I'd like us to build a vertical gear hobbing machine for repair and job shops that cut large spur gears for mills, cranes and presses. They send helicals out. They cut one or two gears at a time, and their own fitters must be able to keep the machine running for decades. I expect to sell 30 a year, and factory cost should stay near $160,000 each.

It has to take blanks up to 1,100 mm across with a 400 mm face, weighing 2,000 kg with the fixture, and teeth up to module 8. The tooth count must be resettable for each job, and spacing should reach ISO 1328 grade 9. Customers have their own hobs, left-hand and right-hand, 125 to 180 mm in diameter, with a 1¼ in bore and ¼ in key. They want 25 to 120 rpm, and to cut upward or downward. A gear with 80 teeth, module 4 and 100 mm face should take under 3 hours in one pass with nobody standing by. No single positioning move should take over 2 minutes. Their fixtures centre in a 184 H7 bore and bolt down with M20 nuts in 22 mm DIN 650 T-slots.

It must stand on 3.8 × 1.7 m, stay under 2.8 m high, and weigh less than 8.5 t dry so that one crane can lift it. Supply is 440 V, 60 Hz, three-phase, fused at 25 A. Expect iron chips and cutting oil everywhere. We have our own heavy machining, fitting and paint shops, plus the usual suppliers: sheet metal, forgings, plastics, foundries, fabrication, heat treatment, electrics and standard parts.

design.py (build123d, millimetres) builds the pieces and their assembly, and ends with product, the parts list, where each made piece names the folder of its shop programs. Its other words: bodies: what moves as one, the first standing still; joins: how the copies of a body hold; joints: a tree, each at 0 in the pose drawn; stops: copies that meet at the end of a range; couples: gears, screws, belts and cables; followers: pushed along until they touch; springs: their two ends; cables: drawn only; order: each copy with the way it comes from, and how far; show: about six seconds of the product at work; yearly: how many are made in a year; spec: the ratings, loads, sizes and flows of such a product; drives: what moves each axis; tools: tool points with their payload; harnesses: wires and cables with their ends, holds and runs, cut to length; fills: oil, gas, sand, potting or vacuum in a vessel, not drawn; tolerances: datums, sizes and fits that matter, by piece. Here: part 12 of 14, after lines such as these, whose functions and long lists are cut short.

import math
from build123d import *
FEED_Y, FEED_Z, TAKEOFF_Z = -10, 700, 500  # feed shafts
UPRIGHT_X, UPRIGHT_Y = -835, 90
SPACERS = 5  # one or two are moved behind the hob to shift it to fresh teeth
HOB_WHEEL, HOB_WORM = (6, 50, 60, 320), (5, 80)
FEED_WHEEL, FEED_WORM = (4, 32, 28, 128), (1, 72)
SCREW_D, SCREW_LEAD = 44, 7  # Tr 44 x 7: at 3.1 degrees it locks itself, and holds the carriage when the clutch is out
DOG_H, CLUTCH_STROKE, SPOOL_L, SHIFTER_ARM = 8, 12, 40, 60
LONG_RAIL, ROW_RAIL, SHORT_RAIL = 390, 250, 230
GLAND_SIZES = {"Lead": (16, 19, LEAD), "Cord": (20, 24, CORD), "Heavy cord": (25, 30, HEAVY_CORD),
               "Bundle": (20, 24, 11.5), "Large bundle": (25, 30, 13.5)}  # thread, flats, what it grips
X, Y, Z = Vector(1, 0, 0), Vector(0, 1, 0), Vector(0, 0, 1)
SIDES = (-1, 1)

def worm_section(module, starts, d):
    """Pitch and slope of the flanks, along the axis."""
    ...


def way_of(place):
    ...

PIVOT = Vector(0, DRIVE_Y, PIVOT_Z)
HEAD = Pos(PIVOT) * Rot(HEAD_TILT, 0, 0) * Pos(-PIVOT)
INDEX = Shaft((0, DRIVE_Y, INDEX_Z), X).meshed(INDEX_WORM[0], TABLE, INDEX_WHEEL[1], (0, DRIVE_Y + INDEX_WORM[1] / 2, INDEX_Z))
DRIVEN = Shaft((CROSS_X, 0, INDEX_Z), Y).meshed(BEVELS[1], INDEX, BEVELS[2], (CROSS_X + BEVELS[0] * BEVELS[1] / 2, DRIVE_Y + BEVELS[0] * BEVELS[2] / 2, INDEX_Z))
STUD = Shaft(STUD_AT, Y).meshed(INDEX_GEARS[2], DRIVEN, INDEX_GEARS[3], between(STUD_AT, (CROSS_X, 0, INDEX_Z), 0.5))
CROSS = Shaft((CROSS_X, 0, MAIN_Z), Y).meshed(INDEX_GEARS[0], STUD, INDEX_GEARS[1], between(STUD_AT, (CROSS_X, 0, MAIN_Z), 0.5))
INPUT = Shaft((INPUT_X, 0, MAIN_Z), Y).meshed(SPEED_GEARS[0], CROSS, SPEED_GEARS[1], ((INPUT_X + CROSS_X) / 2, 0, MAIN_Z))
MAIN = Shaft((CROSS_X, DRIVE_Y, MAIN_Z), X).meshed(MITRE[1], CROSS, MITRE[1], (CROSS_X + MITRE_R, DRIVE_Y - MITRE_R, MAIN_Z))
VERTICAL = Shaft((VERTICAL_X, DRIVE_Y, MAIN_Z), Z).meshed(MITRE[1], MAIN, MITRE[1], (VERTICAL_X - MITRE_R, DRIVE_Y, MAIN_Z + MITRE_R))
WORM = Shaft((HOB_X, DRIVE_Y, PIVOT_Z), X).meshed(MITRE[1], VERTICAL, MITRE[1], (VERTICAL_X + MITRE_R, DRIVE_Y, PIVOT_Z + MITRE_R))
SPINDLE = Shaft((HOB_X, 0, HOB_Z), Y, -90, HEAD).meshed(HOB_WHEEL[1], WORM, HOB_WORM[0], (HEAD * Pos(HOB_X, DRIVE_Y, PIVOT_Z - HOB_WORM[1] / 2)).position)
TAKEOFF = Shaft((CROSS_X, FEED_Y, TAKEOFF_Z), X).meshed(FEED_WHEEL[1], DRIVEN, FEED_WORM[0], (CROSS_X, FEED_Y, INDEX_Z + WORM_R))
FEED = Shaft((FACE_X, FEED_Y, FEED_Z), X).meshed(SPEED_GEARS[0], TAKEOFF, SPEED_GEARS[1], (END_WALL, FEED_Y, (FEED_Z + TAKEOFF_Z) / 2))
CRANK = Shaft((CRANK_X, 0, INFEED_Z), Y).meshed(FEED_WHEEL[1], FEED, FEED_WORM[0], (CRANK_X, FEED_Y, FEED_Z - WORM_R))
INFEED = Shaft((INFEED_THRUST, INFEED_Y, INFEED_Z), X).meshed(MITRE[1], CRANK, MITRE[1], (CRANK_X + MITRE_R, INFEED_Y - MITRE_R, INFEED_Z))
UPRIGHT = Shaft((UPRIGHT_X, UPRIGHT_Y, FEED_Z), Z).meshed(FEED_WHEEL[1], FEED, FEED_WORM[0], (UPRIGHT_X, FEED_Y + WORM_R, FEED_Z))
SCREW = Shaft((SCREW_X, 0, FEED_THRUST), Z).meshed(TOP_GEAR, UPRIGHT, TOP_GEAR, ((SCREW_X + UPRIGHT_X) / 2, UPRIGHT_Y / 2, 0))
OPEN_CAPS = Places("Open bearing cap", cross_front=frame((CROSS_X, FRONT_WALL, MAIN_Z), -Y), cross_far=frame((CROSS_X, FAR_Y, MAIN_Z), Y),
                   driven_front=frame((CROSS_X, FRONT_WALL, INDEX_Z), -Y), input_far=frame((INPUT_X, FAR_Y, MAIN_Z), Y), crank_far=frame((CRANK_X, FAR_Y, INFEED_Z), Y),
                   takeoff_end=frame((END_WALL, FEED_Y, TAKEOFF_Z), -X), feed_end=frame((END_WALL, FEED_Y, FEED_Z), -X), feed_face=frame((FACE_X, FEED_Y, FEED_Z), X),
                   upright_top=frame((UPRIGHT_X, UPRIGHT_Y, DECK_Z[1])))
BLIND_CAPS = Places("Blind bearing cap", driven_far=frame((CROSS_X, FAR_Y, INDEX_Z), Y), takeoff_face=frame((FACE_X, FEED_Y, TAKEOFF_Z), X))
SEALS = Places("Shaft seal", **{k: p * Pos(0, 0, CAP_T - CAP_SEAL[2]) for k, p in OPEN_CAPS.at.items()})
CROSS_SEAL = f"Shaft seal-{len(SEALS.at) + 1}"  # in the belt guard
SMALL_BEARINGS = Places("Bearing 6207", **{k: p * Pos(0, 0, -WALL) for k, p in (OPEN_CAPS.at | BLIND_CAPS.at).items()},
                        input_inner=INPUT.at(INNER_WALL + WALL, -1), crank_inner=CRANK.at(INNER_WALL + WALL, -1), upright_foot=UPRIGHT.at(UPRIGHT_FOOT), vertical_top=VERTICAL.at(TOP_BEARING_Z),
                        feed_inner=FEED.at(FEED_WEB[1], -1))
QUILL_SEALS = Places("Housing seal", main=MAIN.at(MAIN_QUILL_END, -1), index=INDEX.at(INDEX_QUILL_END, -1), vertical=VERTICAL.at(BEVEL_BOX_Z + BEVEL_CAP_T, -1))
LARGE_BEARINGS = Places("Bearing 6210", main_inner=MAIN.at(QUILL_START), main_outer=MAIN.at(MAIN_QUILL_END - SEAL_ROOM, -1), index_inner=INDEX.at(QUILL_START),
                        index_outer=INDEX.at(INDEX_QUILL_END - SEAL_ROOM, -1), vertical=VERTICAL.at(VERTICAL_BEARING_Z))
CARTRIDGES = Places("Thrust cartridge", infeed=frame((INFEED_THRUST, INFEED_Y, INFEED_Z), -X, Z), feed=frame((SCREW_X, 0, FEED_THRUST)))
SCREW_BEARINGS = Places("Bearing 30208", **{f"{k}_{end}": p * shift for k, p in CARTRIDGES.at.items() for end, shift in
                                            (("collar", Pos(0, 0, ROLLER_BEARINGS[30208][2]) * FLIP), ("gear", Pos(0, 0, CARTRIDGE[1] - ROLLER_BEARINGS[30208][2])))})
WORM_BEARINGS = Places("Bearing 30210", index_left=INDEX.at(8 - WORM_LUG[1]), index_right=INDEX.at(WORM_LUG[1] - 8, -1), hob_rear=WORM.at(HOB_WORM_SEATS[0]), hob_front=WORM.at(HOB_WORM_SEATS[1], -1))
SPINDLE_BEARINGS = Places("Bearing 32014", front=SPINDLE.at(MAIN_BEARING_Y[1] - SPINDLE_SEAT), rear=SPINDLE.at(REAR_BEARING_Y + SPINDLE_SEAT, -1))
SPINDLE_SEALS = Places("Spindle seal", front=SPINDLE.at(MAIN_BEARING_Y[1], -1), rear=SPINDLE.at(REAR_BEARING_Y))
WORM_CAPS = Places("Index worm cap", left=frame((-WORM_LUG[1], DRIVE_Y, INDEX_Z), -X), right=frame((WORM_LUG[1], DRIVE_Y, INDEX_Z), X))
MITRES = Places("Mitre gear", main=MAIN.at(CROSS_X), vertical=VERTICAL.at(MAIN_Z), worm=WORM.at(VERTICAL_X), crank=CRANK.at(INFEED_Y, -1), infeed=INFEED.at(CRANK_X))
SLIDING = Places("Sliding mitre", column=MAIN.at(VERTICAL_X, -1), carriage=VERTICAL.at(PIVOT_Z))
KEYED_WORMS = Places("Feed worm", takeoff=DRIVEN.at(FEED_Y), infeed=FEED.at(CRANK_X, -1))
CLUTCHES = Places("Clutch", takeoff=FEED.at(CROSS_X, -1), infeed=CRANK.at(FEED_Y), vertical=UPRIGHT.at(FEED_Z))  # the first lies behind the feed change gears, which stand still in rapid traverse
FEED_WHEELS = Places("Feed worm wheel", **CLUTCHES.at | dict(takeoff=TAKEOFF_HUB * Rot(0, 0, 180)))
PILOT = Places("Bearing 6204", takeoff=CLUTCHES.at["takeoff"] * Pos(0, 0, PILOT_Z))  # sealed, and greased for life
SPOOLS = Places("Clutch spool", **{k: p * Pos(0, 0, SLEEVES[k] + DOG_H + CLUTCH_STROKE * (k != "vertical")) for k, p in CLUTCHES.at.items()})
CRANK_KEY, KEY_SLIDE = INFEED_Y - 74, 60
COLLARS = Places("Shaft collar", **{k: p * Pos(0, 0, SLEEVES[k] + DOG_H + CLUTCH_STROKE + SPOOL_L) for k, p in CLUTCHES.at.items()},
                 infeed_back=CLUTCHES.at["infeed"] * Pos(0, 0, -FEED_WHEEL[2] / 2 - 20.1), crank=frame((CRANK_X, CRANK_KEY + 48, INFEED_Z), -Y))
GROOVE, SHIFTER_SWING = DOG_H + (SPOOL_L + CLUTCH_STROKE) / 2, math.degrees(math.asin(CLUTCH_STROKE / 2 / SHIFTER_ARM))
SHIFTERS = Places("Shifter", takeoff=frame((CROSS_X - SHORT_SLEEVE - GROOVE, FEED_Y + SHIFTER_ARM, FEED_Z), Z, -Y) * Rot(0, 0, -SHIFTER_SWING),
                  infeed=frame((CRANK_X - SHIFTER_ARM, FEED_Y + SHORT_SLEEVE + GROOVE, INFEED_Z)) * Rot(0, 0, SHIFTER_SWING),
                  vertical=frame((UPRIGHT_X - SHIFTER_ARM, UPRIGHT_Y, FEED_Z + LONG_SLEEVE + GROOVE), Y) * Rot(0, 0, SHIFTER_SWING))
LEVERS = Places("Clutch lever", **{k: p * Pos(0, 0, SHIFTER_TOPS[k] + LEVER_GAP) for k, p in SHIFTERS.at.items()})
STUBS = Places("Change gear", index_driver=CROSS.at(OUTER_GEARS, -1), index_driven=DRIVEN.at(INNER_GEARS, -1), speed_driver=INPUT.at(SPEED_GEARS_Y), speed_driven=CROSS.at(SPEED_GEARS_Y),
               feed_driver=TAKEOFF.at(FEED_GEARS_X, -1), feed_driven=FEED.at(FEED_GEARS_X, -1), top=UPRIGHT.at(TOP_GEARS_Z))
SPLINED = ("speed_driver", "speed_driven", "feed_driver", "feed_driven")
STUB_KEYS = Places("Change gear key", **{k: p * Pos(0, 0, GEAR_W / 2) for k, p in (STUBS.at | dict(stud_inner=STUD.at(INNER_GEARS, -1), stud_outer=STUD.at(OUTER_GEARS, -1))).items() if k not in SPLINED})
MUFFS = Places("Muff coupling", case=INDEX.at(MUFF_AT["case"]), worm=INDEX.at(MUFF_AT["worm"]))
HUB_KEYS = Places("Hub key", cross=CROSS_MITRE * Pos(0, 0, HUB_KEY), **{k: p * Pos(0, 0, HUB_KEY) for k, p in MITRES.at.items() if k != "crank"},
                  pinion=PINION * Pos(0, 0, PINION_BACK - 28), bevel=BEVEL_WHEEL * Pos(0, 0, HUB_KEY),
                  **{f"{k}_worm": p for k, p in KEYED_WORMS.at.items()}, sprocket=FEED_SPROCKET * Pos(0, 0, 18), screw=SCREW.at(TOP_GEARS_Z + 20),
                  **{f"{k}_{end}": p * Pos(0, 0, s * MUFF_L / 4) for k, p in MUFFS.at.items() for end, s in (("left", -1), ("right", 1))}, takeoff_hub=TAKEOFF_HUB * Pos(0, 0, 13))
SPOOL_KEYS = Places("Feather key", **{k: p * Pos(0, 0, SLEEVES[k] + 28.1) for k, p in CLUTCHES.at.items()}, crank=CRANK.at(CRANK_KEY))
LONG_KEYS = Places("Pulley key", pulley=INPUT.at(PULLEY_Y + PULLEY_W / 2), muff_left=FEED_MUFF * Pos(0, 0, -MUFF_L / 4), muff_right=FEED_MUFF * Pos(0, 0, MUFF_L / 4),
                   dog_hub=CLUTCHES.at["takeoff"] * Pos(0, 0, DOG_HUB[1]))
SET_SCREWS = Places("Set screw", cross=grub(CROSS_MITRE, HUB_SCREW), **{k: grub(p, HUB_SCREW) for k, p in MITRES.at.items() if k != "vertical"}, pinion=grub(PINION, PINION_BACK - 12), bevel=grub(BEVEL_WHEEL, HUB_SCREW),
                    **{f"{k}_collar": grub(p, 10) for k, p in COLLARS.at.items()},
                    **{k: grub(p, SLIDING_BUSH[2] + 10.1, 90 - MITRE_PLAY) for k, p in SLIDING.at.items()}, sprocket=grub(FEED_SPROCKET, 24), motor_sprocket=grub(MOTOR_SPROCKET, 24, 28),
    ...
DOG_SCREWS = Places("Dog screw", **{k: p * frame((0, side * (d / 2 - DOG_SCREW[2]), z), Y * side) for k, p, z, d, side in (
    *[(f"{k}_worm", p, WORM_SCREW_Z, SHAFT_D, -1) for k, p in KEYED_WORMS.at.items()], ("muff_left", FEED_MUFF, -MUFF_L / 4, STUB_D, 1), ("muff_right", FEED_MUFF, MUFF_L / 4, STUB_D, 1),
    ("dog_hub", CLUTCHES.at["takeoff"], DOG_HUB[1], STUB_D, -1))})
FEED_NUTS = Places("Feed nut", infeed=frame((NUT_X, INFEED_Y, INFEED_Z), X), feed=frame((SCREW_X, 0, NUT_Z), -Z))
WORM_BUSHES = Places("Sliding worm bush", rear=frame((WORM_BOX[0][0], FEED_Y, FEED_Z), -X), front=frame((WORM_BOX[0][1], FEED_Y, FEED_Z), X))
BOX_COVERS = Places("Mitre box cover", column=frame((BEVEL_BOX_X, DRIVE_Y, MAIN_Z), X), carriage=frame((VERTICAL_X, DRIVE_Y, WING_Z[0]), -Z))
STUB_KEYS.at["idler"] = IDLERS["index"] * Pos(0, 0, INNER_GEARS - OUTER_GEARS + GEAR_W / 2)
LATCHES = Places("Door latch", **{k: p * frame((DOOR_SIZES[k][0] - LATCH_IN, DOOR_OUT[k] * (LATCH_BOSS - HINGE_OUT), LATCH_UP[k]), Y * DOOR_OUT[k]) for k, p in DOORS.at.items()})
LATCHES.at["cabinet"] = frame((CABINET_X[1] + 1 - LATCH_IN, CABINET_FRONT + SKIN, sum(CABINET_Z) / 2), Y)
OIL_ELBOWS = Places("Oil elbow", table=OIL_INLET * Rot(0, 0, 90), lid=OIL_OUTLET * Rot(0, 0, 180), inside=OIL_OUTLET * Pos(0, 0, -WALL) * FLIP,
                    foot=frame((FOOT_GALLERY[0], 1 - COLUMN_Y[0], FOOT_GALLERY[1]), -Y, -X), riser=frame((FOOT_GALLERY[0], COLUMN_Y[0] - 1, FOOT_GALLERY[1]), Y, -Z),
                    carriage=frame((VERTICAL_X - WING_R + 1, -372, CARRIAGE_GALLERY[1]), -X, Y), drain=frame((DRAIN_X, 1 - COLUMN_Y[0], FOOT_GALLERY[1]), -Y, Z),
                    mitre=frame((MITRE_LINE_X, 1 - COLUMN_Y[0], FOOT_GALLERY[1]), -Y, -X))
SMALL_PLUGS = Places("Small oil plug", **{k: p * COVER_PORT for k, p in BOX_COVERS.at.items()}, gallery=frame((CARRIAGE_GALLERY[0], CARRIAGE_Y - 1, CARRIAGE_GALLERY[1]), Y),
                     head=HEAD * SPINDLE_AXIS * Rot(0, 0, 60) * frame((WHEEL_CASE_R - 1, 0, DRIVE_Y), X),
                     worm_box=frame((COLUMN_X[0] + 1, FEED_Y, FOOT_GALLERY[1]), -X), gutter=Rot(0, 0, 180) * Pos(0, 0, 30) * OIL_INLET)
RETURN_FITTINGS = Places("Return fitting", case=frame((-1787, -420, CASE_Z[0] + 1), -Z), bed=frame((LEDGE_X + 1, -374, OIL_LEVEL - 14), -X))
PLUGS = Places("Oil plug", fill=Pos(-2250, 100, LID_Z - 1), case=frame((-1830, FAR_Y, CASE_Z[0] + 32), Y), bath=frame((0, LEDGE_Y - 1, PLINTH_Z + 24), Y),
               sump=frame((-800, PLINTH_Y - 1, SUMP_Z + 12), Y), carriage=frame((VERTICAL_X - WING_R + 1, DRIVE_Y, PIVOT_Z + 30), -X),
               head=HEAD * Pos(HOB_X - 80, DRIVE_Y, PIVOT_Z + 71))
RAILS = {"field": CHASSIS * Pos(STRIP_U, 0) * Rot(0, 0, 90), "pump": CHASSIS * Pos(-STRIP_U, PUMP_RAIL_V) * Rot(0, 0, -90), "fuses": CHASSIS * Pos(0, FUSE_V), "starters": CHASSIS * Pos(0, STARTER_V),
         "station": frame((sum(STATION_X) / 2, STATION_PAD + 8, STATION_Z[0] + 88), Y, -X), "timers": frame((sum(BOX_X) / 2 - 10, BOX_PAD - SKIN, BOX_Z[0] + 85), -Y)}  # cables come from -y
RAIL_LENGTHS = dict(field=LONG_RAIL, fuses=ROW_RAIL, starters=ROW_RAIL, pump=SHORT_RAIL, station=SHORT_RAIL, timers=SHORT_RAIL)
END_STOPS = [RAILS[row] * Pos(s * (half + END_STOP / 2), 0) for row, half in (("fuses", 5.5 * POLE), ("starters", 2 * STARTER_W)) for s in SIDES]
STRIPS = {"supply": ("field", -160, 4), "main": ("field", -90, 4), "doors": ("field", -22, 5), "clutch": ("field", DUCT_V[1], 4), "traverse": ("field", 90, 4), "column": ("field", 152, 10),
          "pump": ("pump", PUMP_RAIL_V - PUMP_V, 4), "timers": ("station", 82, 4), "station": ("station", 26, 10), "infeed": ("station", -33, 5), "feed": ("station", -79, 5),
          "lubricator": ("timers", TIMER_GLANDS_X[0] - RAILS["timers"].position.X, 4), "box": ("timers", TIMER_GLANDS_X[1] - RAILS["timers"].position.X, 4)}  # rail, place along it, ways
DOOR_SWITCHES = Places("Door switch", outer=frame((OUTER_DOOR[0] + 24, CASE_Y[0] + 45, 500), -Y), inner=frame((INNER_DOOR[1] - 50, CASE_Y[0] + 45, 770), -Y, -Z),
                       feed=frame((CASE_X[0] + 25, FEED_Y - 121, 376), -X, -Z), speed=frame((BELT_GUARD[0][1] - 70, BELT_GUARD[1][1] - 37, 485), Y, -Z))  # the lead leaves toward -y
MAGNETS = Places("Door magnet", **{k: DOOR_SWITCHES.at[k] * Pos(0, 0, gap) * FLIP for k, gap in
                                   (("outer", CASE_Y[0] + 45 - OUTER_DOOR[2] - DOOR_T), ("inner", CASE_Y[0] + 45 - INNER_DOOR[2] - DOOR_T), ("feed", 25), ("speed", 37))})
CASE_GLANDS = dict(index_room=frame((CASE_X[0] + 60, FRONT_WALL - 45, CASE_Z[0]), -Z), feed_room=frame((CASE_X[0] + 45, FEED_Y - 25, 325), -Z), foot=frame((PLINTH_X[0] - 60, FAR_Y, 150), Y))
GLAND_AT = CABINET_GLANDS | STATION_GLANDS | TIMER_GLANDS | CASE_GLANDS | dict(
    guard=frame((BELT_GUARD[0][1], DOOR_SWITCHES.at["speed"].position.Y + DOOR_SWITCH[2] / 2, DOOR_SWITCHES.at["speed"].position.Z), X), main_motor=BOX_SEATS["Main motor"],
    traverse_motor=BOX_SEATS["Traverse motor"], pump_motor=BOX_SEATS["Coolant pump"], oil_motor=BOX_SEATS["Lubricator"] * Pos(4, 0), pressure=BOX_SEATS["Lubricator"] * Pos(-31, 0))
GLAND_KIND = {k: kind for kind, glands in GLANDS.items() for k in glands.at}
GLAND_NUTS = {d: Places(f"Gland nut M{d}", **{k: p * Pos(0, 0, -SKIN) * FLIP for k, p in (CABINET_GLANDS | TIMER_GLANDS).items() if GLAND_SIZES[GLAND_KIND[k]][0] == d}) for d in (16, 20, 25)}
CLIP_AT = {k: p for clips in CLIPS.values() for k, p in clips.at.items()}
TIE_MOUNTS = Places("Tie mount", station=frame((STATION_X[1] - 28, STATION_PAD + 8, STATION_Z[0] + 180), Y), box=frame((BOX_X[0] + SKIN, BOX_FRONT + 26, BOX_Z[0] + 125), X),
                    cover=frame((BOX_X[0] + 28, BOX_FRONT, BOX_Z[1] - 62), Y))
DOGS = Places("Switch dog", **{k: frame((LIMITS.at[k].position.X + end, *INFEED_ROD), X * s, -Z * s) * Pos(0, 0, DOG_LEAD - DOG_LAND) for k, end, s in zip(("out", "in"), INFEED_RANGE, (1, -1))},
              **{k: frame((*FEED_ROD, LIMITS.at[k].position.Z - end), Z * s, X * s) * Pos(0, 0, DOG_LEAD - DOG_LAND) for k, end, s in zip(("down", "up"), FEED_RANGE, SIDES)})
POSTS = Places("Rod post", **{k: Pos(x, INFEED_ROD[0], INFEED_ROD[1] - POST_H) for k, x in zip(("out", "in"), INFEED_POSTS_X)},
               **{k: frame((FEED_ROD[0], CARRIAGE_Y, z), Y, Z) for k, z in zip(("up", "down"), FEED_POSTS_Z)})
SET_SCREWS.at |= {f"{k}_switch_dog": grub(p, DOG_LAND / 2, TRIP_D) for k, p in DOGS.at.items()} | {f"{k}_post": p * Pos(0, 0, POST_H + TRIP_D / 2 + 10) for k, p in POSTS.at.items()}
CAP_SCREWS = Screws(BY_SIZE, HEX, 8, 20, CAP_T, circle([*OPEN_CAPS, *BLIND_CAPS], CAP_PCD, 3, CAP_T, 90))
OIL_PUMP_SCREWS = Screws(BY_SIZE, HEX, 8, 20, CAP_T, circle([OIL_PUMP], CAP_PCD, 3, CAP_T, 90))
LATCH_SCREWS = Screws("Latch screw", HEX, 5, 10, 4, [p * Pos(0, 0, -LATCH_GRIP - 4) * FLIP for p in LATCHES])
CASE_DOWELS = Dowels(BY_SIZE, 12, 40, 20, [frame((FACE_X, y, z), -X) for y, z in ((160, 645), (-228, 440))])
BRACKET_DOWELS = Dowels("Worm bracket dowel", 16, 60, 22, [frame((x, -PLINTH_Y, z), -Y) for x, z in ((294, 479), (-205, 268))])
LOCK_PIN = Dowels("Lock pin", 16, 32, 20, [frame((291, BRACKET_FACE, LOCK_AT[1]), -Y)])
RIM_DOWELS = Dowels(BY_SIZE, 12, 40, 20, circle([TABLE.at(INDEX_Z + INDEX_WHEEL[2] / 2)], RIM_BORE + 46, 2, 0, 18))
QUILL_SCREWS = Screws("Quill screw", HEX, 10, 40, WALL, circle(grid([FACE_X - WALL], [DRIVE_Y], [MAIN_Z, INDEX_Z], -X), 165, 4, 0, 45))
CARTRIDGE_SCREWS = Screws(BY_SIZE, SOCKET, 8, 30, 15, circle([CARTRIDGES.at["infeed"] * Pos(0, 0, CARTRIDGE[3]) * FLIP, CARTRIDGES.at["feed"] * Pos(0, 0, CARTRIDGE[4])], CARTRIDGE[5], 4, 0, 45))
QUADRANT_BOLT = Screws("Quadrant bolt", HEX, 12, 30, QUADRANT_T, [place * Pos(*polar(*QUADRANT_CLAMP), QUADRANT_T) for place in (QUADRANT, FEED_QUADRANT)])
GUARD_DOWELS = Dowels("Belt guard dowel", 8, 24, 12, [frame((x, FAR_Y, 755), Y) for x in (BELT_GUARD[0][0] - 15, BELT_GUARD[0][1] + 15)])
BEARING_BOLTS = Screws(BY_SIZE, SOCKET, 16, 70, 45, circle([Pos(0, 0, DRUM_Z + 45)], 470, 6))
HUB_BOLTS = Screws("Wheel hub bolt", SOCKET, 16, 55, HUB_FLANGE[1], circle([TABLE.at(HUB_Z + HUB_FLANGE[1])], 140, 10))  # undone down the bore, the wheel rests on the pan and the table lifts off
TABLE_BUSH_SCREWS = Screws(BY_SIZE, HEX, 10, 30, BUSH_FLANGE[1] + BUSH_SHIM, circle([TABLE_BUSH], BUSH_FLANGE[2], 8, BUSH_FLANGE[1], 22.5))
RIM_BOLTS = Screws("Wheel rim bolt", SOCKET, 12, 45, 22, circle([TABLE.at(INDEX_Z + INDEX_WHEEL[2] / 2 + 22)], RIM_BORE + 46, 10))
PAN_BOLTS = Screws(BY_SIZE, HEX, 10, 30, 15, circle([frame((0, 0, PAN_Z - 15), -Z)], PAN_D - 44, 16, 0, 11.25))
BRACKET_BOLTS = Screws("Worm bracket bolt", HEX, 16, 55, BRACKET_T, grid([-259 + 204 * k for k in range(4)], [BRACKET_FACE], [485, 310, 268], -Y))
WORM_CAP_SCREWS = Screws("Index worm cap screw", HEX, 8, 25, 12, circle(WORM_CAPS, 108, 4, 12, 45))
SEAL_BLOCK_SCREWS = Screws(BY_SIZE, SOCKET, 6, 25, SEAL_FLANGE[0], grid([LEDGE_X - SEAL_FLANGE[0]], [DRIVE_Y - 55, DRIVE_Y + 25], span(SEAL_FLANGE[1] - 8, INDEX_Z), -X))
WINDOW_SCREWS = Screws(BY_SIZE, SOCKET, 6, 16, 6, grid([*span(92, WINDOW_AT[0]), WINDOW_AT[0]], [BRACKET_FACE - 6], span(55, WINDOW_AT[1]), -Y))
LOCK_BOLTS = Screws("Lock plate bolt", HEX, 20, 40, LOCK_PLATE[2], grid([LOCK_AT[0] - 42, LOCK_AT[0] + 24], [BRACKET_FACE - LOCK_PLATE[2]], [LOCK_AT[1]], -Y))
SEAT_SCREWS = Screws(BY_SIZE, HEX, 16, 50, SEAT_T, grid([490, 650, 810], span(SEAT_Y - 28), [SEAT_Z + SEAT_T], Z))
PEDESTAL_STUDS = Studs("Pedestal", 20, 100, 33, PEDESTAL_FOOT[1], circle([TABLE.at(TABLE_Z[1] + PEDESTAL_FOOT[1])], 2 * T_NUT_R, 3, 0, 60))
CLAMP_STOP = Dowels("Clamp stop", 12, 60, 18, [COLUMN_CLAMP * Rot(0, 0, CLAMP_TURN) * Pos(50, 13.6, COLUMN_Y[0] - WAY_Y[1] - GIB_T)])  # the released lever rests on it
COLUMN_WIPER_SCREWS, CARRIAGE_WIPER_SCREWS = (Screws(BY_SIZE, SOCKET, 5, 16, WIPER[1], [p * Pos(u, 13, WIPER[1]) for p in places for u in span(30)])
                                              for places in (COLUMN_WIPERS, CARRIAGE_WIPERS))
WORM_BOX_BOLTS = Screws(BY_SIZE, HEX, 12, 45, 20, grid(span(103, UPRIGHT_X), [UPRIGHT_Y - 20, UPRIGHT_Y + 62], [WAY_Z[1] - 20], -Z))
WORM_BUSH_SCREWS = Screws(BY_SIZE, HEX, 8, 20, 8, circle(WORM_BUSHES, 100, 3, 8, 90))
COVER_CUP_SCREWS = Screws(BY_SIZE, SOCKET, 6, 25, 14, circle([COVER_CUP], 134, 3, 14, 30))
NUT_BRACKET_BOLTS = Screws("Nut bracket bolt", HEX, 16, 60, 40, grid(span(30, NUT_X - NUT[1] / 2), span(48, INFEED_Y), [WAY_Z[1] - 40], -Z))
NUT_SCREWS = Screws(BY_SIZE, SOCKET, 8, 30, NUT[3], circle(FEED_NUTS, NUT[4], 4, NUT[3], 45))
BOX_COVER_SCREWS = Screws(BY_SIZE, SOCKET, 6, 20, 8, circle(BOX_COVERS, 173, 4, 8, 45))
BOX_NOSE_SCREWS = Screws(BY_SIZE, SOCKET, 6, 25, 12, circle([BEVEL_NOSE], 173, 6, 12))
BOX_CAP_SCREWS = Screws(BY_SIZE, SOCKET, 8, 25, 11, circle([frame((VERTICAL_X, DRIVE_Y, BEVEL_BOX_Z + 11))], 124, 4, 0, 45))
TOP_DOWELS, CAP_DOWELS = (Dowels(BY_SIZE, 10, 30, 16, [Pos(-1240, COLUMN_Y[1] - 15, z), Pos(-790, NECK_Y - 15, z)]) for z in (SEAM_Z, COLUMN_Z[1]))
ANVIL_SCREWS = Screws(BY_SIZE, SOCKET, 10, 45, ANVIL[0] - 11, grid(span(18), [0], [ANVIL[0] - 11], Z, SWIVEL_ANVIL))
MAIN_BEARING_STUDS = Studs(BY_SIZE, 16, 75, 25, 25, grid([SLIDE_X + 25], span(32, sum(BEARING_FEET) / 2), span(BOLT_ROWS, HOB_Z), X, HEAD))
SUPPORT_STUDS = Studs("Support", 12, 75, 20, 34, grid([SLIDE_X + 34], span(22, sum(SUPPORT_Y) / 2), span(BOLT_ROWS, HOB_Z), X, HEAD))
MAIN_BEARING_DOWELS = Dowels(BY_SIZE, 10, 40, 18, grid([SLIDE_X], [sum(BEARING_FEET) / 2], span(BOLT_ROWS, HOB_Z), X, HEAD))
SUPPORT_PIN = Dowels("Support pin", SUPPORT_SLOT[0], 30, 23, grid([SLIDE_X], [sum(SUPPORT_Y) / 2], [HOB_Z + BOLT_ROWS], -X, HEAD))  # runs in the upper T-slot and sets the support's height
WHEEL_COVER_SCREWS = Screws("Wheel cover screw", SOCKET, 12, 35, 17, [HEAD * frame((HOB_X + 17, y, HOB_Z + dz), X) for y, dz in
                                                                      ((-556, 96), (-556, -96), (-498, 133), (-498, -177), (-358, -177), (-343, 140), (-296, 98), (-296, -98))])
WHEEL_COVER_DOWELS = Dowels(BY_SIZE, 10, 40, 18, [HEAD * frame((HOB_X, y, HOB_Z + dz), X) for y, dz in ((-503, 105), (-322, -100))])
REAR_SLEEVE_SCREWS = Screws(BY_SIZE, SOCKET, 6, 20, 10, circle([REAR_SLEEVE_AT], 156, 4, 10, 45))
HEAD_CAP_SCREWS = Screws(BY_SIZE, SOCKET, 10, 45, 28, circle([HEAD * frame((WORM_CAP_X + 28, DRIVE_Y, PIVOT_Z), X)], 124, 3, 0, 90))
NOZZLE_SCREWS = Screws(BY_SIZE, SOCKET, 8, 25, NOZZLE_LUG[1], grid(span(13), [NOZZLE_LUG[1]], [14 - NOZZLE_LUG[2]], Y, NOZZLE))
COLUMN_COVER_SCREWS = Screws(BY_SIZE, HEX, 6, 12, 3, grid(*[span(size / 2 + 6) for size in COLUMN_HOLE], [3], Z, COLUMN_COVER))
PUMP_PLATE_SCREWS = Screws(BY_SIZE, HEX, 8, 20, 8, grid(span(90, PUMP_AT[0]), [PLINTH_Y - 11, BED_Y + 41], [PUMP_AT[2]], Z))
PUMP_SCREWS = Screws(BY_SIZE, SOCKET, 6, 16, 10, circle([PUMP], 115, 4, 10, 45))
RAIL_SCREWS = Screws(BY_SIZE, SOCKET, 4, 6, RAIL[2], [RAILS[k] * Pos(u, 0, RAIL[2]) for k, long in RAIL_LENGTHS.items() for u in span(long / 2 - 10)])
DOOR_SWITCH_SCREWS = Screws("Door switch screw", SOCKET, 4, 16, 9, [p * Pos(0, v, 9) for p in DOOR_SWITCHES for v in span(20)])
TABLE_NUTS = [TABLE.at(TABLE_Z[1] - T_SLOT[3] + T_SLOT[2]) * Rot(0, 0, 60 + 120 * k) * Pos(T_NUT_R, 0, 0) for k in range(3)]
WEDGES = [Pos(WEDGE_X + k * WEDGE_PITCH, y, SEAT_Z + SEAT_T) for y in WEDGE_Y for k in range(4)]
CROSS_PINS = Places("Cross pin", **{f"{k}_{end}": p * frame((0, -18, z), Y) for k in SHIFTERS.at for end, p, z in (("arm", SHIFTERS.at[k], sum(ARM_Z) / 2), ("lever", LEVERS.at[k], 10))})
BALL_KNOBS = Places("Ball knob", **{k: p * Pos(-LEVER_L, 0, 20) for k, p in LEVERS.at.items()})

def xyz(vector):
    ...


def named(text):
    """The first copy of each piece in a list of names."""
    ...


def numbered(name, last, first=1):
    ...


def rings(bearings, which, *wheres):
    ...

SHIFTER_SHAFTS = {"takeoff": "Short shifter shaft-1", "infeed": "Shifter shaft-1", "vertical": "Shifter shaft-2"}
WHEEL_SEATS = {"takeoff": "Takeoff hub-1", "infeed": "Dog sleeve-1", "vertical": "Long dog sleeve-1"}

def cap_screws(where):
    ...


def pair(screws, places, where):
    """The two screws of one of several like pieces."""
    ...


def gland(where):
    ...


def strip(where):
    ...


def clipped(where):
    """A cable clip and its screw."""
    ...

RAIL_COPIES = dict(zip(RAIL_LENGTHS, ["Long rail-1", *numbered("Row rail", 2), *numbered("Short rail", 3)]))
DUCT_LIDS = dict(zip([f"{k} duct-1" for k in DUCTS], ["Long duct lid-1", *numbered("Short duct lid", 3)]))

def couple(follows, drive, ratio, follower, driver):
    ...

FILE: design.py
# The power runs from the motors to the work; each train is listed from the work back, with the vertical clutch in and the other two out.
# In a cut the take-off clutch is in, so that the table's train drives the feed; the infeed is driven through its own clutch
COUPLES = [
    couple("hob worm", "hob spindle", 1 / SPINDLE.ratio, "Hob worm-1", "Hob worm wheel-1"),
    couple("carriage mitre", "hob worm", 1 / WORM.ratio, SLIDING("carriage"), MITRES("worm")),
    couple("vertical shaft", "carriage mitre", 1, "Vertical spline shaft-1", SLIDING("carriage")),
    couple("column mitre", "vertical shaft", 1 / VERTICAL.ratio, SLIDING("column"), MITRES("vertical")),
    couple("main shaft", "column mitre", 1, "Main spline shaft-1", SLIDING("column")),
    couple("cross shaft", "main shaft", 1 / MAIN.ratio, "Cross mitre-1", MITRES("main")),
    couple("input shaft", "cross shaft", INPUT.ratio, "Change gear 54-1", "Change gear 46-1"),
    couple("oil pump", "input shaft", 1, "Oil pump shaft-1", "Input shaft-1"),
    {"follows": "main motor", "drive": "input shaft", "between": ["Motor pulley-1", "Input pulley-1"], "belt": "Belt-1"},
    couple("stud gears", "cross shaft", 1 / CROSS.ratio, "Index gear 60-1", "Index gear 30-1"),
    couple("driven shaft", "stud gears", 1 / STUD.ratio, "Index gear 80-1", "Index gear 40-1"),
    couple("index shaft", "driven shaft", 1 / DRIVEN.ratio, "Index bevel gear-1", "Index pinion-1"),
    couple("table", "index shaft", 1 / INDEX.ratio, "Index wheel-1", "Index worm-1"),
    couple("takeoff shaft", "driven shaft", TAKEOFF.ratio, FEED_WHEELS("takeoff"), KEYED_WORMS("takeoff")),
    couple("feed gear shaft", "takeoff shaft", FEED.ratio, "Change gear 54-2", "Change gear 46-2"),
    couple("feed screw", "feed", -360 / SCREW_LEAD, "Feed screw-1", FEED_NUTS("feed")),
    couple("upright shaft", "feed screw", 1 / SCREW.ratio, "Upright gear-1", "Screw gear-1"),
    couple("vertical wheel", "upright shaft", 1, WHEEL_SEATS["vertical"], SPOOLS("vertical")),
    couple("sliding worm", "vertical wheel", 1 / UPRIGHT.ratio, "Sliding worm-1", FEED_WHEELS("vertical")),
    couple("feed shaft", "sliding worm", 1, "Feed spline shaft-1", "Sliding worm-1"),
    {"follows": "traverse motor", "drive": "feed shaft", "between": ["Motor sprocket-1", "Feed sprocket-1"], "belt": "Traverse chain-1"},
    couple("infeed wheel", "feed shaft", CRANK.ratio, FEED_WHEELS("infeed"), KEYED_WORMS("infeed")),
    couple("infeed screw", "infeed", -360 / SCREW_LEAD, "Infeed screw-1", FEED_NUTS("infeed")),
    couple("crank shaft", "infeed screw", 1 / INFEED.ratio, MITRES("crank"), MITRES("infeed")),
    {"follows": "counterweight", "drive": "feed", "ratio": 1, "cable": True},
    *[couple(f"{k} clutch", f"{k} lever", (1 if k == "infeed" else -1) * CLUTCH_STROKE / 2 / SHIFTER_SWING, SPOOLS(k), SHIFTERS(k, " pin")) for k in SPOOLS.at],
]
STUD_OILERS = dict(zip(named("Quadrant stud, Quadrant stud-2, Idler stud"), numbered("Stud oiler", 3)))
JOINS = [
    ["Index wheel-1", "Index wheel hub-1", "press"], *[[f"Sheave pin-{k}", "Column cap-1", "press"] for k in (1, 2)],
    ["Top bush-1", "Column cap-1", "press"], [SLIDING("column", " bush"), "Bevel box nose-1", "press"], [SLIDING("carriage", " bush"), "Carriage-1", "press"],
    ["Support bush-1", "Outboard support-1", "press"], ["Shaft sleeve-1", "Vertical spline shaft-1", "press"], ["Chain pin-1", "Carriage-1", "press"],
    *[[FEED_WHEELS(k), WHEEL_SEATS[k], "press"] for k in CLUTCHES.at], *[[SHIFTERS(k, " pin"), SHIFTERS(k, " arm"), "press"] for k in SHIFTERS.at],
    *[[CROSS_PINS(f"{k}_{end}"), SHIFTER_SHAFTS[k], "press"] for k in SHIFTERS.at for end in ("arm", "lever")],
    *[[SEALS(k), OPEN_CAPS(k), "press"] for k in SEALS.at], *[[f"Hinge pin-{k}", "Gear case-1" if k < 3 else "Belt guard-1", "press"] for k in (1, 2, 3, 4)],
    *[[seals(k), seat, "press"] for seals, seats in ((QUILL_SEALS, "Main shaft housing, Index shaft housing, Bevel box cap"), (SPINDLE_SEALS, "Main bearing, Rear sleeve"))
      for k, seat in zip(seals.at, named(seats))], ["Large shaft seal-1", "Seal block-1", "press"], ["Slinger-1", "Index stub shaft-1", "press"],
    ["Large shaft seal-2", "Belt plate-1", "press"], [CROSS_SEAL, "Belt guard-1", "press"], *[[f"Cartridge seal-{k}", f"Thrust cartridge-{k}", "press"] for k in (1, 2)], ["Door gasket-1", "Belt guard-1", "glue"],
    *[[pin, seat, "press"] for pins, seat in ((CASE_DOWELS, "Bed-1"), (BRACKET_DOWELS, "Bed-1"), (LOCK_PIN, "Worm bracket-1"), (RIM_DOWELS, "Index wheel-1"),
                                              (WHEEL_COVER_DOWELS, "Hob head-1"), (MAIN_BEARING_DOWELS, "Hob head-1"), (SUPPORT_PIN, "Outboard support-1"), (GUARD_DOWELS, "Gear case-1"),
                                              (TOP_DOWELS, "Column-1"), (CAP_DOWELS, "Column top-1"), (CLAMP_STOP, "Column-1")) for pin in pins.copies],
    *[[pin, "Hob arbor-1", "press"] for pin in numbered("Drive pin", 2)],
    *[[MAGNETS(k), door, "glue"] for k, door in zip(MAGNETS.at, named("Outer door, Inner door, Feed gear door, Speed gear door"))],
    *[[TIE_MOUNTS(k), on, "glue"] for k, on in zip(TIE_MOUNTS.at, named("Button station, Timer box, Timer box cover"))],
    *[[lid, duct, "snap"] for duct, lid in DUCT_LIDS.items()],
    *[[strip(k), RAIL_COPIES[rail], "clamp"] for k, (rail, _, _) in STRIPS.items()], ["Earth block-1", RAIL_COPIES["pump"], "clamp"], ["Comb busbar-1", "Isolator-1", "clamp"],
    *[[stop, f"Row rail-{k // 2 + 1}", "clamp"] for k, stop in enumerate(numbered("Rail end stop", len(END_STOPS)))],
    ["Dial index-1", "Gear case-1", "press"], *[[oiler, stud, "press"] for stud, oiler in STUD_OILERS.items()], ["Pump strainer-1", "Coolant pump-1", "press"],
    ["Lift chain-1", "Chain pin-1", "press"],  # the pin is tight in the end link's plates only, and the other links hinge
    ["Spare bush-1", "Gear case lid-1", "rests"], ["Bore plug-1", "Table-1", "rests"], *[[wedge, "Seat cover-1", "rests"] for wedge in numbered("Levelling wedge", len(WEDGES))],
]


def put(what, way=None, travel=0, *then, **more):
    """A step of the order; then are further moves on the way out."""
    step = {"put": what if isinstance(what, list) else [what] if what[0] == "@" else named(what), **more}
    if then:
        return [step | {"path": [xyz(way * travel), *map(xyz, then)]}]
    return [step | {"from": xyz(way), "travel": travel} if travel else step]


def unit(name, steps, *way):
    """Built on the bench, then put in."""
    return [{"group": name, "steps": steps}, *put(f"@{name}", *way)]


def screwed(*patterns, only=None, then=()):
    ways = {}
    for screws in patterns:
        for copy, place in zip(screws.copies, screws.places):
            if only is None or copy in only:
                ways.setdefault((screws.name, screws.long, *xyz(way_of(place))), []).append(copy)
    return [step for (_, long, *way), names in ways.items() for step in put(names, Vector(*way), long + 3, *then)]


def studded(*patterns):
    return [step for studs in patterns for step in (*screwed(studs), *put(studs.washers, way_of(studs.places[0]), studs.over + 3), *put(studs.nuts, way_of(studs.places[0]), studs.over + 3))]


def from_both_sides(screws):
    return [step for s in SIDES for step in screwed(screws, only=[copy for copy, place in zip(screws.copies, screws.places) if place.position.Y * s > 0])]


def axial(places, where, travel, part=""):
    return put([places(where, part)], way_of(places.at[where]) * math.copysign(1, travel), abs(travel))


def key_in(keys, *wheres):
    return [step for where in wheres for step in put([keys(where)], Plane(keys.at[where]).x_dir, 12)]


def tightened(*wheres):
    return [step for where in wheres for step in axial(SET_SCREWS, where, 22)]


def dogged(where, *then):
    return put([DOG_SCREWS(where)], way_of(DOG_SCREWS.at[where]), 40, *then)


def hubbed(copy, where, *way):
    """A hub with its set screw started."""
    return unit(f"{where} hub", put([copy]) + tightened(where), *way)


def ringed(copy, ring, *way):
    """A spigot with its O-ring stretched on."""
    return unit(f"{copy} with its ring".lower(), put([copy]) + put(ring, in_place="opened"), *way)


def oiled(stud, *way):
    """A gear's stud, with its oiler pressed in on the bench."""
    return unit(f"{stud} with its oiler".lower(), put([stud]) + put([STUD_OILERS[stud]], way[0], 10), *way)


def bearing(bearings, where, way, travel, *then):
    return put(rings(bearings, "inner outer", where), way, travel, *then)


def capped(where):
    """A shaft's bearing and its cap, from outside."""
    caps = OPEN_CAPS if where in OPEN_CAPS.at else BLIND_CAPS
    seal = axial(SEALS, where, 180) if caps is OPEN_CAPS else []
    return bearing(SMALL_BEARINGS, where, way_of(caps.at[where]), 200) + axial(caps, where, 190) + seal + screwed(CAP_SCREWS, only=cap_screws(where))


def geared(where, gear, *then):
    return ([] if where in SPLINED else key_in(STUB_KEYS, where)) + put(gear, way_of(STUBS.at[where]), 48, *then) + axial(STUBS, where, 30, " washer") + axial(STUBS, where, 30, " nut")


def clutch_wheel(where, *way):
    key = put([FEED_WHEELS(where, " key")], Plane(FEED_WHEELS.at[where]).x_dir, 12)
    return unit(f"{where} wheel", put(WHEEL_SEATS[where]) + key + axial(FEED_WHEELS, where, -50) + tightened("takeoff_hub") * (where == "takeoff"), *way)


def clutch_shaft(where, shaft):
    return put(shaft) + axial(COLLARS, where, -500) + tightened(f"{where}_collar") + key_in(SPOOL_KEYS, where)


def lever(where):
    return axial(LEVERS, where, 30, " spring") + axial(LEVERS, where, 30) + axial(CROSS_PINS, f"{where}_lever", 45) + axial(BALL_KNOBS, where, 20)


def shifter(where):
    return put([SHIFTERS(where, " arm")]) + axial(SHIFTERS, where, -25, " pin")


def pinned(where, *then):
    return put(SHIFTER_SHAFTS[where], way_of(SHIFTERS.at[where]), 300) + put([CROSS_PINS(f"{where}_arm")], -way_of(CROSS_PINS.at[f"{where}_arm"]), 45, *then)


def thrust_unit(where, screw):
    way, k = way_of(CARTRIDGES.at[where]), list(CARTRIDGES.at).index(where) + 1
    return (put(screw) + bearing(SCREW_BEARINGS, f"{where}_collar", way, 150) + put(f"Cone spacer-{k}", way, 150) + axial(CARTRIDGES, where, 150)
            + bearing(SCREW_BEARINGS, f"{where}_gear", way, 90) + put(f"Cartridge seal-{k}", -way, 860))


def quill_unit(which, shaft, housing, *keys):
    return unit(f"{which} quill", [*shaft, *axial(QUILL_SEALS, which, 540), *bearing(LARGE_BEARINGS, f"{which}_outer", -X, 540), *put(housing, -X, 540),
                                   *bearing(LARGE_BEARINGS, f"{which}_inner", -X, 90), *key_in(HUB_KEYS, *keys)], X, 330)


def door_unit(which, *way):
    out = way_of(LATCHES.at[which])
    return unit(f"{which} gear door", [*put(f"{which.title()} gear door"), *axial(MAGNETS, which, 10), *put([LATCHES(which), LATCHES(which, " knob")], out, 40), *axial(LATCHES, which, -10, " tongue"),
                                       *put([LATCH_SCREWS.copies[list(LATCHES.at).index(which)]], -out, 15)], *way)


def glands_in(*wheres):
    return [step for k in wheres for step in put(gland(k), way_of(GLAND_AT[k]), 12)]


def gland_nuts(wheres, way):
    return [step for k in wheres for step in put(GLAND_NUTS[GLAND_SIZES[GLAND_KIND[k]][0]](k), -way_of(GLAND_AT[k]), 12, way)]


def clips_on(*wheres):
    return [step for k in wheres for copy in clipped(k) for step in put([copy], way_of(CLIP_AT[k]), 15)]


def railed(rail, *devices):
    """A rail screwed down, with its devices slid on from its far end."""
    way = Plane(RAILS[rail])
    return (put(RAIL_COPIES[rail], way.z_dir, 20) + put(pair(RAIL_SCREWS, RAIL_LENGTHS, rail), way.z_dir, 20)
            + [step for copy in devices for step in put([copy], way.x_dir, RAIL_LENGTHS[rail] + 10)])


def loaded_rail(rail, travel, **more):
    """A rail that takes its terminals on the bench."""
    way = Plane(RAILS[rail])
    strips = sorted((k for k in STRIPS if STRIPS[k][0] == rail), key=lambda k: STRIPS[k][1])
    steps = put(RAIL_COPIES[rail]) + [step for k in strips for step in put([strip(k)], way.x_dir, SHORT_RAIL + 10)]
    return [{"group": f"{rail} rail", "steps": steps}, *put(f"@{rail} rail", way.z_dir, travel, **more), *put(pair(RAIL_SCREWS, RAIL_LENGTHS, rail), way.z_dir, travel, **more)]


def dog_rod_steps(rod, way, *ends):
    return [*put([POSTS(k) for k in ends], way_of(POSTS.at[ends[0]]), 20), *put([DOGS(k) for k in ends], Y, 60), *put(rod, way, 950),
            *tightened(*[f"{k}_{what}" for k in ends for what in ("post", "switch_dog")])]


UP = Z * 620  # out of the gear case

TABLE_STEPS = [
    *unit("table bearing", put("Table bearing") + put("Table shim", Z, 60) + put("Table bush", Z, 420) + screwed(TABLE_BUSH_SCREWS)
          + axial(OIL_ELBOWS, "table", 25) + axial(SMALL_PLUGS, "gutter", 25), Z, 340), *screwed(BEARING_BOLTS),
    *put("Table", Z, 420), *unit("index wheel", put("Index wheel hub") + put("Index wheel", -Z, 60) + put(RIM_DOWELS.copies, Z, 50) + screwed(RIM_BOLTS), -Z, 500),
    *put(HUB_BOLTS.copies, Z, 570), *ringed("Bore plug-1", "Plug O-ring", Z, 50),
    *put("Pan gasket", -Z, 180), *put("Oil pan", -Z, 340), *screwed(PAN_BOLTS),
    *unit("worm bracket", [*put("Worm bracket"), *put("Bracket shim", Y, 150), *put("Index worm", X, 800), *bearing(WORM_BEARINGS, "index_left", -X, 200), *bearing(WORM_BEARINGS, "index_right", X, 200),
                           *put("Index cap shim-1", -X, 180), *put("Index cap shim-2", X, 170), *axial(WORM_CAPS, "left", 180), *put("Index worm end cap", X, 170),
                           *put("Window gasket", -Y, 20), *put("Window pane", -Y, 20), *put("Window frame, Lock plate, Lock pin", -Y, 30),
                           *screwed(WORM_CAP_SCREWS, WINDOW_SCREWS, LOCK_BOLTS)], -Y, 180), *screwed(BRACKET_BOLTS), *put(BRACKET_DOWELS.copies, -Y, 70),
    *axial(RETURN_FITTINGS, "bed", 20), *put([PLUGS("bath"), PLUGS("sump")], Y, 80),
    *put("Seal block", -X, 130, -Y * 150), *screwed(SEAL_BLOCK_SCREWS), *put("Large shaft seal", -X, 90, -Y * 150), *key_in(HUB_KEYS, "worm_right"),
    *axial(MUFFS, "worm", -70), *unit("index shaft", put("Index shaft") + key_in(HUB_KEYS, "worm_left", "case_right") + axial(MUFFS, "case", -70) + tightened("case_muff"), -X, 70), *tightened("worm_muff"),
    *put("Sight glass-3", -Y, 20), *put("Seat cover", Z, 20), *put("Pump plate", Y, 220), *screwed(SEAT_SCREWS, PUMP_PLATE_SCREWS),
    *unit("coolant pump", put("Coolant pump") + put("Pump strainer", -Z, 20) + put("Coolant valve, Valve lever", -X, 20) + put("Hose end", -X, 20), Z, 160, Y * 200), *screwed(PUMP_SCREWS),
]
COLUMN_STEPS = [
    *put("Column"), *[step for k in ("drain", "foot", "riser", "mitre") for step in axial(OIL_ELBOWS, k, 20)], *axial(SMALL_PLUGS, "worm_box", 20), *put(numbered("Meter unit", 4), -Z, 60),
    *put(numbered("Column wiper", 2), -X, 10), *put(numbered("Column wiper", 4, 3), X, 50), *screwed(COLUMN_WIPER_SCREWS),
    *unit("worm box", [*put("Worm box"), *bearing(SMALL_BEARINGS, "upright_foot", Z, 160), *clutch_wheel("vertical", Z, 140),
                       *put("Sliding worm", X, 190, lead=worm_section(FEED_WHEEL[0], *FEED_WORM)[0], at=[UPRIGHT_X, FEED_Y, FEED_Z]), *axial(WORM_BUSHES, "rear", 80), *axial(WORM_BUSHES, "front", 80),
                       *screwed(WORM_BUSH_SCREWS)], -Z, 140),
    *unit("nut bracket", put("Nut bracket") + axial(FEED_NUTS, "infeed", 110) + screwed(NUT_SCREWS, only=NUT_SCREWS.copies[:4]), -Z, 50), *screwed(WORM_BOX_BOLTS, NUT_BRACKET_BOLTS),
    *unit("upright shaft", clutch_shaft("vertical", "Upright shaft") + axial(SPOOLS, "vertical", -300), Z, 1650), *capped("upright_top"),
    *unit("vertical shifter", shifter("vertical"), -X, 230, Y * 300), *pinned("vertical", -X * 200, Y * 300), *put("Column cover", Y, 40), *screwed(COLUMN_COVER_SCREWS), *lever("vertical"),
    *put(numbered("Front spiral cover", 2), X, 30, -Z * 200),
]
BEVEL_BOX_STEPS = [
    *put("Bevel box"), *put([MITRES("vertical")], -Z, 70, X * 180),
    *unit("bevel box nose", put("Bevel box nose") + put("Cover O-ring-3", in_place="opened") + axial(SLIDING, "column", -130, " bush") + axial(SLIDING, "column", -160)
          + axial(SLIDING, "column", 30, " collar") + tightened("column"), -X, 200),
    *screwed(BOX_NOSE_SCREWS), *put("Meter nipple", Z, 140), *bearing(LARGE_BEARINGS, "vertical", Z, 110), *put("Bevel box cap", Z, 90), *axial(QUILL_SEALS, "vertical", -20), *screwed(BOX_CAP_SCREWS),
]
CARRIAGE_STEPS = [
    *put("Carriage"), *put([SLIDING("carriage", " bush")], -Z, 320), *put([SLIDING("carriage")], -Z, 340), *axial(SLIDING, "carriage", 30, " collar"), *tightened("carriage"),
    *ringed(BOX_COVERS("carriage"), "Cover O-ring-2", -Z, 100), *axial(FEED_NUTS, "feed", 110), *screwed(BOX_COVER_SCREWS, NUT_SCREWS, only=BOX_COVER_SCREWS.copies[4:] + NUT_SCREWS.copies[4:]),
    *put(numbered("Sight glass", 2), -Y, 20), *put(numbered("Swivel T-nut", 2), -X, 120), *put("Lift chain", Z, 40), *put("Chain pin", Y, 45), *put("Swivel anvil", X, 20), *screwed(ANVIL_SCREWS),
    *put([OIL_ELBOWS("carriage"), PLUGS("carriage")], -X, 20), *axial(SMALL_PLUGS, "carriage", 20), *axial(SMALL_PLUGS, "gallery", 20), *put("Oil junction", X, 12), *put("Tube nipple-2", -X, 10),
    *put(numbered("Meter unit", 6, 5), -X, 160),
    *put(numbered("Carriage wiper", 2), -Z, 10), *put(numbered("Carriage wiper", 4, 3), Z, 10), *screwed(CARRIAGE_WIPER_SCREWS),
]
SPINDLE_WAY, KEY_WAY = way_of(SPINDLE.place), Plane(SPINDLE.place).x_dir
HEAD_STEPS = [
    *put("Hob head"), *put("Swivel O-ring", in_place="opened"), *axial(PLUGS, "head", 20), *bearing(WORM_BEARINGS, "hob_rear", X, 420),
    *put("Spindle collar", X, 200), *put("Main bearing", X, 200), *studded(MAIN_BEARING_STUDS), *put(MAIN_BEARING_DOWELS.copies, X, 50), *put("Tube nipple", way_of(HEAD), 10), *put("Hob worm wheel", X, 200),
    *unit("spindle", put("Hob spindle") + bearing(SPINDLE_BEARINGS, "front", -SPINDLE_WAY, 670) + put("Front spacer", -SPINDLE_WAY, 600) + put("Wheel key", KEY_WAY, 15), SPINDLE_WAY, 1110),
    *put("Hob worm", X, 480, lead=worm_section(HOB_WHEEL[0], *HOB_WORM)[0] * HOB_WORM[0], at=xyz(PIVOT)),
    *put("Wheel cover", X, 200), *screwed(WHEEL_COVER_SCREWS), *put(WHEEL_COVER_DOWELS.copies, X, 50), *put("Oil gauge", X, 20), *axial(SMALL_PLUGS, "head", 20),
    *bearing(WORM_BEARINGS, "hob_front", X, 70), *put("Hob cap shim", X, 70), *put("Hob worm cap", X, 70), *key_in(HUB_KEYS, "worm"), *put([MITRES("worm")], -X, 60), *tightened("worm"),
    *put("Rear sleeve", -SPINDLE_WAY, 200), *screwed(HEAD_CAP_SCREWS, REAR_SLEEVE_SCREWS), *tightened("rear_sleeve"), *put("Grease nipple-3", X, 20),
    *put("Rear spacer", -SPINDLE_WAY, 220), *bearing(SPINDLE_BEARINGS, "rear", -SPINDLE_WAY, 160), *put("Seal ring", -SPINDLE_WAY, 150), *axial(SPINDLE_SEALS, "rear", -150), *axial(SPINDLE_SEALS, "front", -50),
    *put("Spindle tab washer", -SPINDLE_WAY, 130), *put("Spindle lock nut", -SPINDLE_WAY, 130), *put("Flywheel key", KEY_WAY, 15),
]
TOOLING_STEPS = [
    *put("Flywheel", -SPINDLE_WAY, 100), *put("Hub plate", -SPINDLE_WAY, 40), *put("Flywheel nut", -SPINDLE_WAY, 30), *tightened("flywheel"),
    *unit("arbor", put("Hob arbor") + put("Arbor key", KEY_WAY, 10) + put(numbered("Drive pin", 2), SPINDLE_WAY, 45), SPINDLE_WAY, 570),
    *put("Drawbar", -SPINDLE_WAY, 580), *put("Washer M20-4", -SPINDLE_WAY, 30), *put("Nut M20-4", -SPINDLE_WAY, 30),
    *[step for copy in ("Hob-1", *numbered("Arbor spacer", SPACERS), "Arbor sleeve-1") for step in put(copy, SPINDLE_WAY, 430)], *put(numbered("T-nut M12", 7, 4), SPINDLE_WAY, 90),
    *unit("support", put("Outboard support") + put("Support bush", SPINDLE_WAY, 100) + put(SUPPORT_PIN.copies, -X, 30) + put("Grease nipple", way_of(HEAD), 10), SPINDLE_WAY, 120), *studded(SUPPORT_STUDS), *put("Arbor nut", SPINDLE_WAY, 25),
    *put("Coolant nozzle", Z, 40, X * 250), *screwed(NOZZLE_SCREWS), *put("Hose elbow", way_of(HEAD), 20),
    *[step for k, place in enumerate(TABLE_NUTS) for step in put(f"Table T-nut-{k + 1}", Plane(place).x_dir, 290)], *put("Pedestal", Z, 20, X * 600),
    *[step for names, lift in ((PEDESTAL_STUDS.copies, PEDESTAL_STUDS.long), (PEDESTAL_STUDS.washers, PEDESTAL_STUDS.over), (PEDESTAL_STUDS.nuts, PEDESTAL_STUDS.over))
      for copy, place in zip(names, PEDESTAL_STUDS.places) for step in put([copy], Z, lift + 3, Y * math.copysign(100, place.position.Y), X * 700)],
]
GEAR_CASE_STEPS = [
    *put("Gear case"), *quill_unit("index", put("Index stub shaft") + put("Slinger", X, 90), "Index shaft housing", "bevel", "case_left"), *screwed(QUILL_SCREWS, only=QUILL_SCREWS.copies[4:], then=(-X * 260, UP)),
    *hubbed("Index bevel gear-1", "bevel", -X, 70, UP), *hubbed("Index pinion-1", "pinion", -X, 40, UP), *put([KEYED_WORMS("takeoff")], Z, 480),
    *unit("driven shaft", put("Driven shaft") + key_in(HUB_KEYS, "pinion", "takeoff_worm"), Y, 870), *dogged("takeoff_worm", UP),
    *bearing(SMALL_BEARINGS, "driven_front", -Y, 95, UP), *put([OPEN_CAPS("driven_front")], -Y, 80, UP), *axial(SEALS, "driven_front", 140), *screwed(CAP_SCREWS, only=cap_screws("driven_front")), *capped("driven_far"),
    *unit("quadrant", put("Quadrant") + put(numbered("T-nut M12", 2), Y, 25), -Y, 70, UP), *screwed(QUADRANT_BOLT, only=QUADRANT_BOLT.copies[:1]),
    *clutch_wheel("takeoff", Z, 400), *unit("takeoff shaft", put("Takeoff shaft") + key_in(HUB_KEYS, "takeoff_hub"), -X, 770), *capped("takeoff_end"), *capped("takeoff_face"),
    *quill_unit("main", put("Main spline shaft"), "Main shaft housing", "main"), *screwed(QUILL_SCREWS, only=QUILL_SCREWS.copies[:4], then=(-X * 260, UP)),
    *hubbed(MITRES("main"), "main", -X, 60, UP), *hubbed("Cross mitre-1", "cross", -X, 40, UP),
    *unit("cross shaft", put("Cross shaft") + key_in(HUB_KEYS, "cross"), Y, 900), *capped("cross_front"), *capped("cross_far"),
    *bearing(SMALL_BEARINGS, "input_inner", Y, 30, UP), *put("Input shaft", Y, 680), *capped("input_far"),
    *unit("infeed screw", thrust_unit("infeed", "Infeed screw") + key_in(HUB_KEYS, "infeed"), X, 100), *screwed(CARTRIDGE_SCREWS, only=CARTRIDGE_SCREWS.copies[:4]), *put("Grease nipple-4", Z, 20),
    *hubbed(MITRES("infeed"), "infeed", -X, 70, UP), *put("Screw tab washer-1", -X, 30, UP), *put("Screw lock nut-1", -X, 30, UP), *bearing(SMALL_BEARINGS, "crank_inner", Y, 30, UP), *hubbed(MITRES("crank"), "crank", -X, 40, UP),
    *clutch_wheel("infeed", Z, 300), *put([SPOOLS("infeed")], Z, 280), *hubbed(COLLARS("infeed_back"), "infeed_back_collar", Z, 280), *put([COLLARS("crank")], Y, 30, UP),
    *unit("crank shaft", clutch_shaft("infeed", "Crank shaft"), Y, 510),
    *put([SPOOL_KEYS("crank")], Y, KEY_SLIDE, Plane(CRANK.place).x_dir * 12, aside={COLLARS("crank"): [0, KEY_SLIDE + 2, 0]}), *tightened("crank_collar"),
    *capped("crank_far"), *put("Dial index", Y, 60), *put("Infeed dial", Y, 210), *tightened("dial"),
    *unit("infeed shifter", shifter("infeed") + pinned("infeed"), Z, 210), *put([KEYED_WORMS("infeed")], Z, 180), *hubbed("Feed sprocket-1", "sprocket", Z, 180),
    *bearing(SMALL_BEARINGS, "feed_inner", X, 22, UP), *unit("feed shaft", put("Feed shaft") + key_in(HUB_KEYS, "infeed_worm", "sprocket"), X, 420), *dogged("infeed_worm", UP), *capped("feed_face"),
    *put([LONG_KEYS("dog_hub")], Plane(FEED.place).x_dir, 30, UP), *unit("dog hub", put("Dog hub") + bearing(PILOT, "takeoff", -X, 40), -X, 60, UP), *dogged("dog_hub", UP),
    *unit("feed gear shaft", clutch_shaft("takeoff", "Feed gear shaft") + axial(SPOOLS, "takeoff", -100), -X, 450), *capped("feed_end"), *unit("takeoff shifter", shifter("takeoff") + pinned("takeoff"), Z, 110),
    *key_in(LONG_KEYS, "muff_left"), *put("Feed coupling", X, 70), *unit("feed spline", put("Feed spline shaft") + key_in(LONG_KEYS, "muff_right"), X, 70), *dogged("muff_left"), *dogged("muff_right"),
    *put("Cover cup", X, 1270), *screwed(COVER_CUP_SCREWS), *put("Rear spiral cover", X, 1250),
    *geared("index_driven", "Index gear 80", -X * 180, UP), *put("Stud collar", -Y, 120),
    *unit("stud gears", put("Stud sleeve") + key_in(STUB_KEYS, "stud_inner", "stud_outer") + put("Index gear 40", Y, 40) + put("Index gear 60", -Y, 40), -Y, 120), *oiled("Quadrant stud-1", -Y, 140),
    *put("Stud collar-2", -Y, 120), *unit("index idler", put("Stud sleeve-2") + key_in(STUB_KEYS, "idler") + put("Index gear 40-2", -Y, 40), -Y, 120), *oiled("Quadrant stud-2", -Y, 140),
    *unit("feed quadrant", put("Feed quadrant") + put("T-nut M12-3", X, 25), -X, 100), *screwed(QUADRANT_BOLT, only=QUADRANT_BOLT.copies[1:]),
    *put("Stud collar-3", -X, 100), *put("Feed idler", -X, 100), *oiled("Idler stud-1", -X, 100),
    *geared("index_driver", "Index gear 30"), *geared("feed_driver", "Change gear 46-2"), *geared("feed_driven", "Change gear 54-2"),
    *key_in(LONG_KEYS, "pulley"), *put("Input pulley", Y, 160), *put("Pulley spacer", Y, 80), *put(["Sight glass-4", PLUGS("case")], Y, 20),
    *put("Oil pump, Oil pump shaft", -Y, 280), *screwed(OIL_PUMP_SCREWS), *put("Oil strainer", -Z, 13, -X * 70, UP), *put("Oil manifold", Z, 180), *axial(RETURN_FITTINGS, "case", 20),
    *put([DOOR_SWITCHES("outer"), DOOR_SWITCHES("inner")], -Y, 60), *put(DOOR_SWITCHES("feed"), -X, 40), *screwed(DOOR_SWITCH_SCREWS, only=DOOR_SWITCH_SCREWS.copies[:6]),
    *glands_in(*CASE_GLANDS), *clips_on("inner_1", "inner_2", "inner_3", "foot"),
]
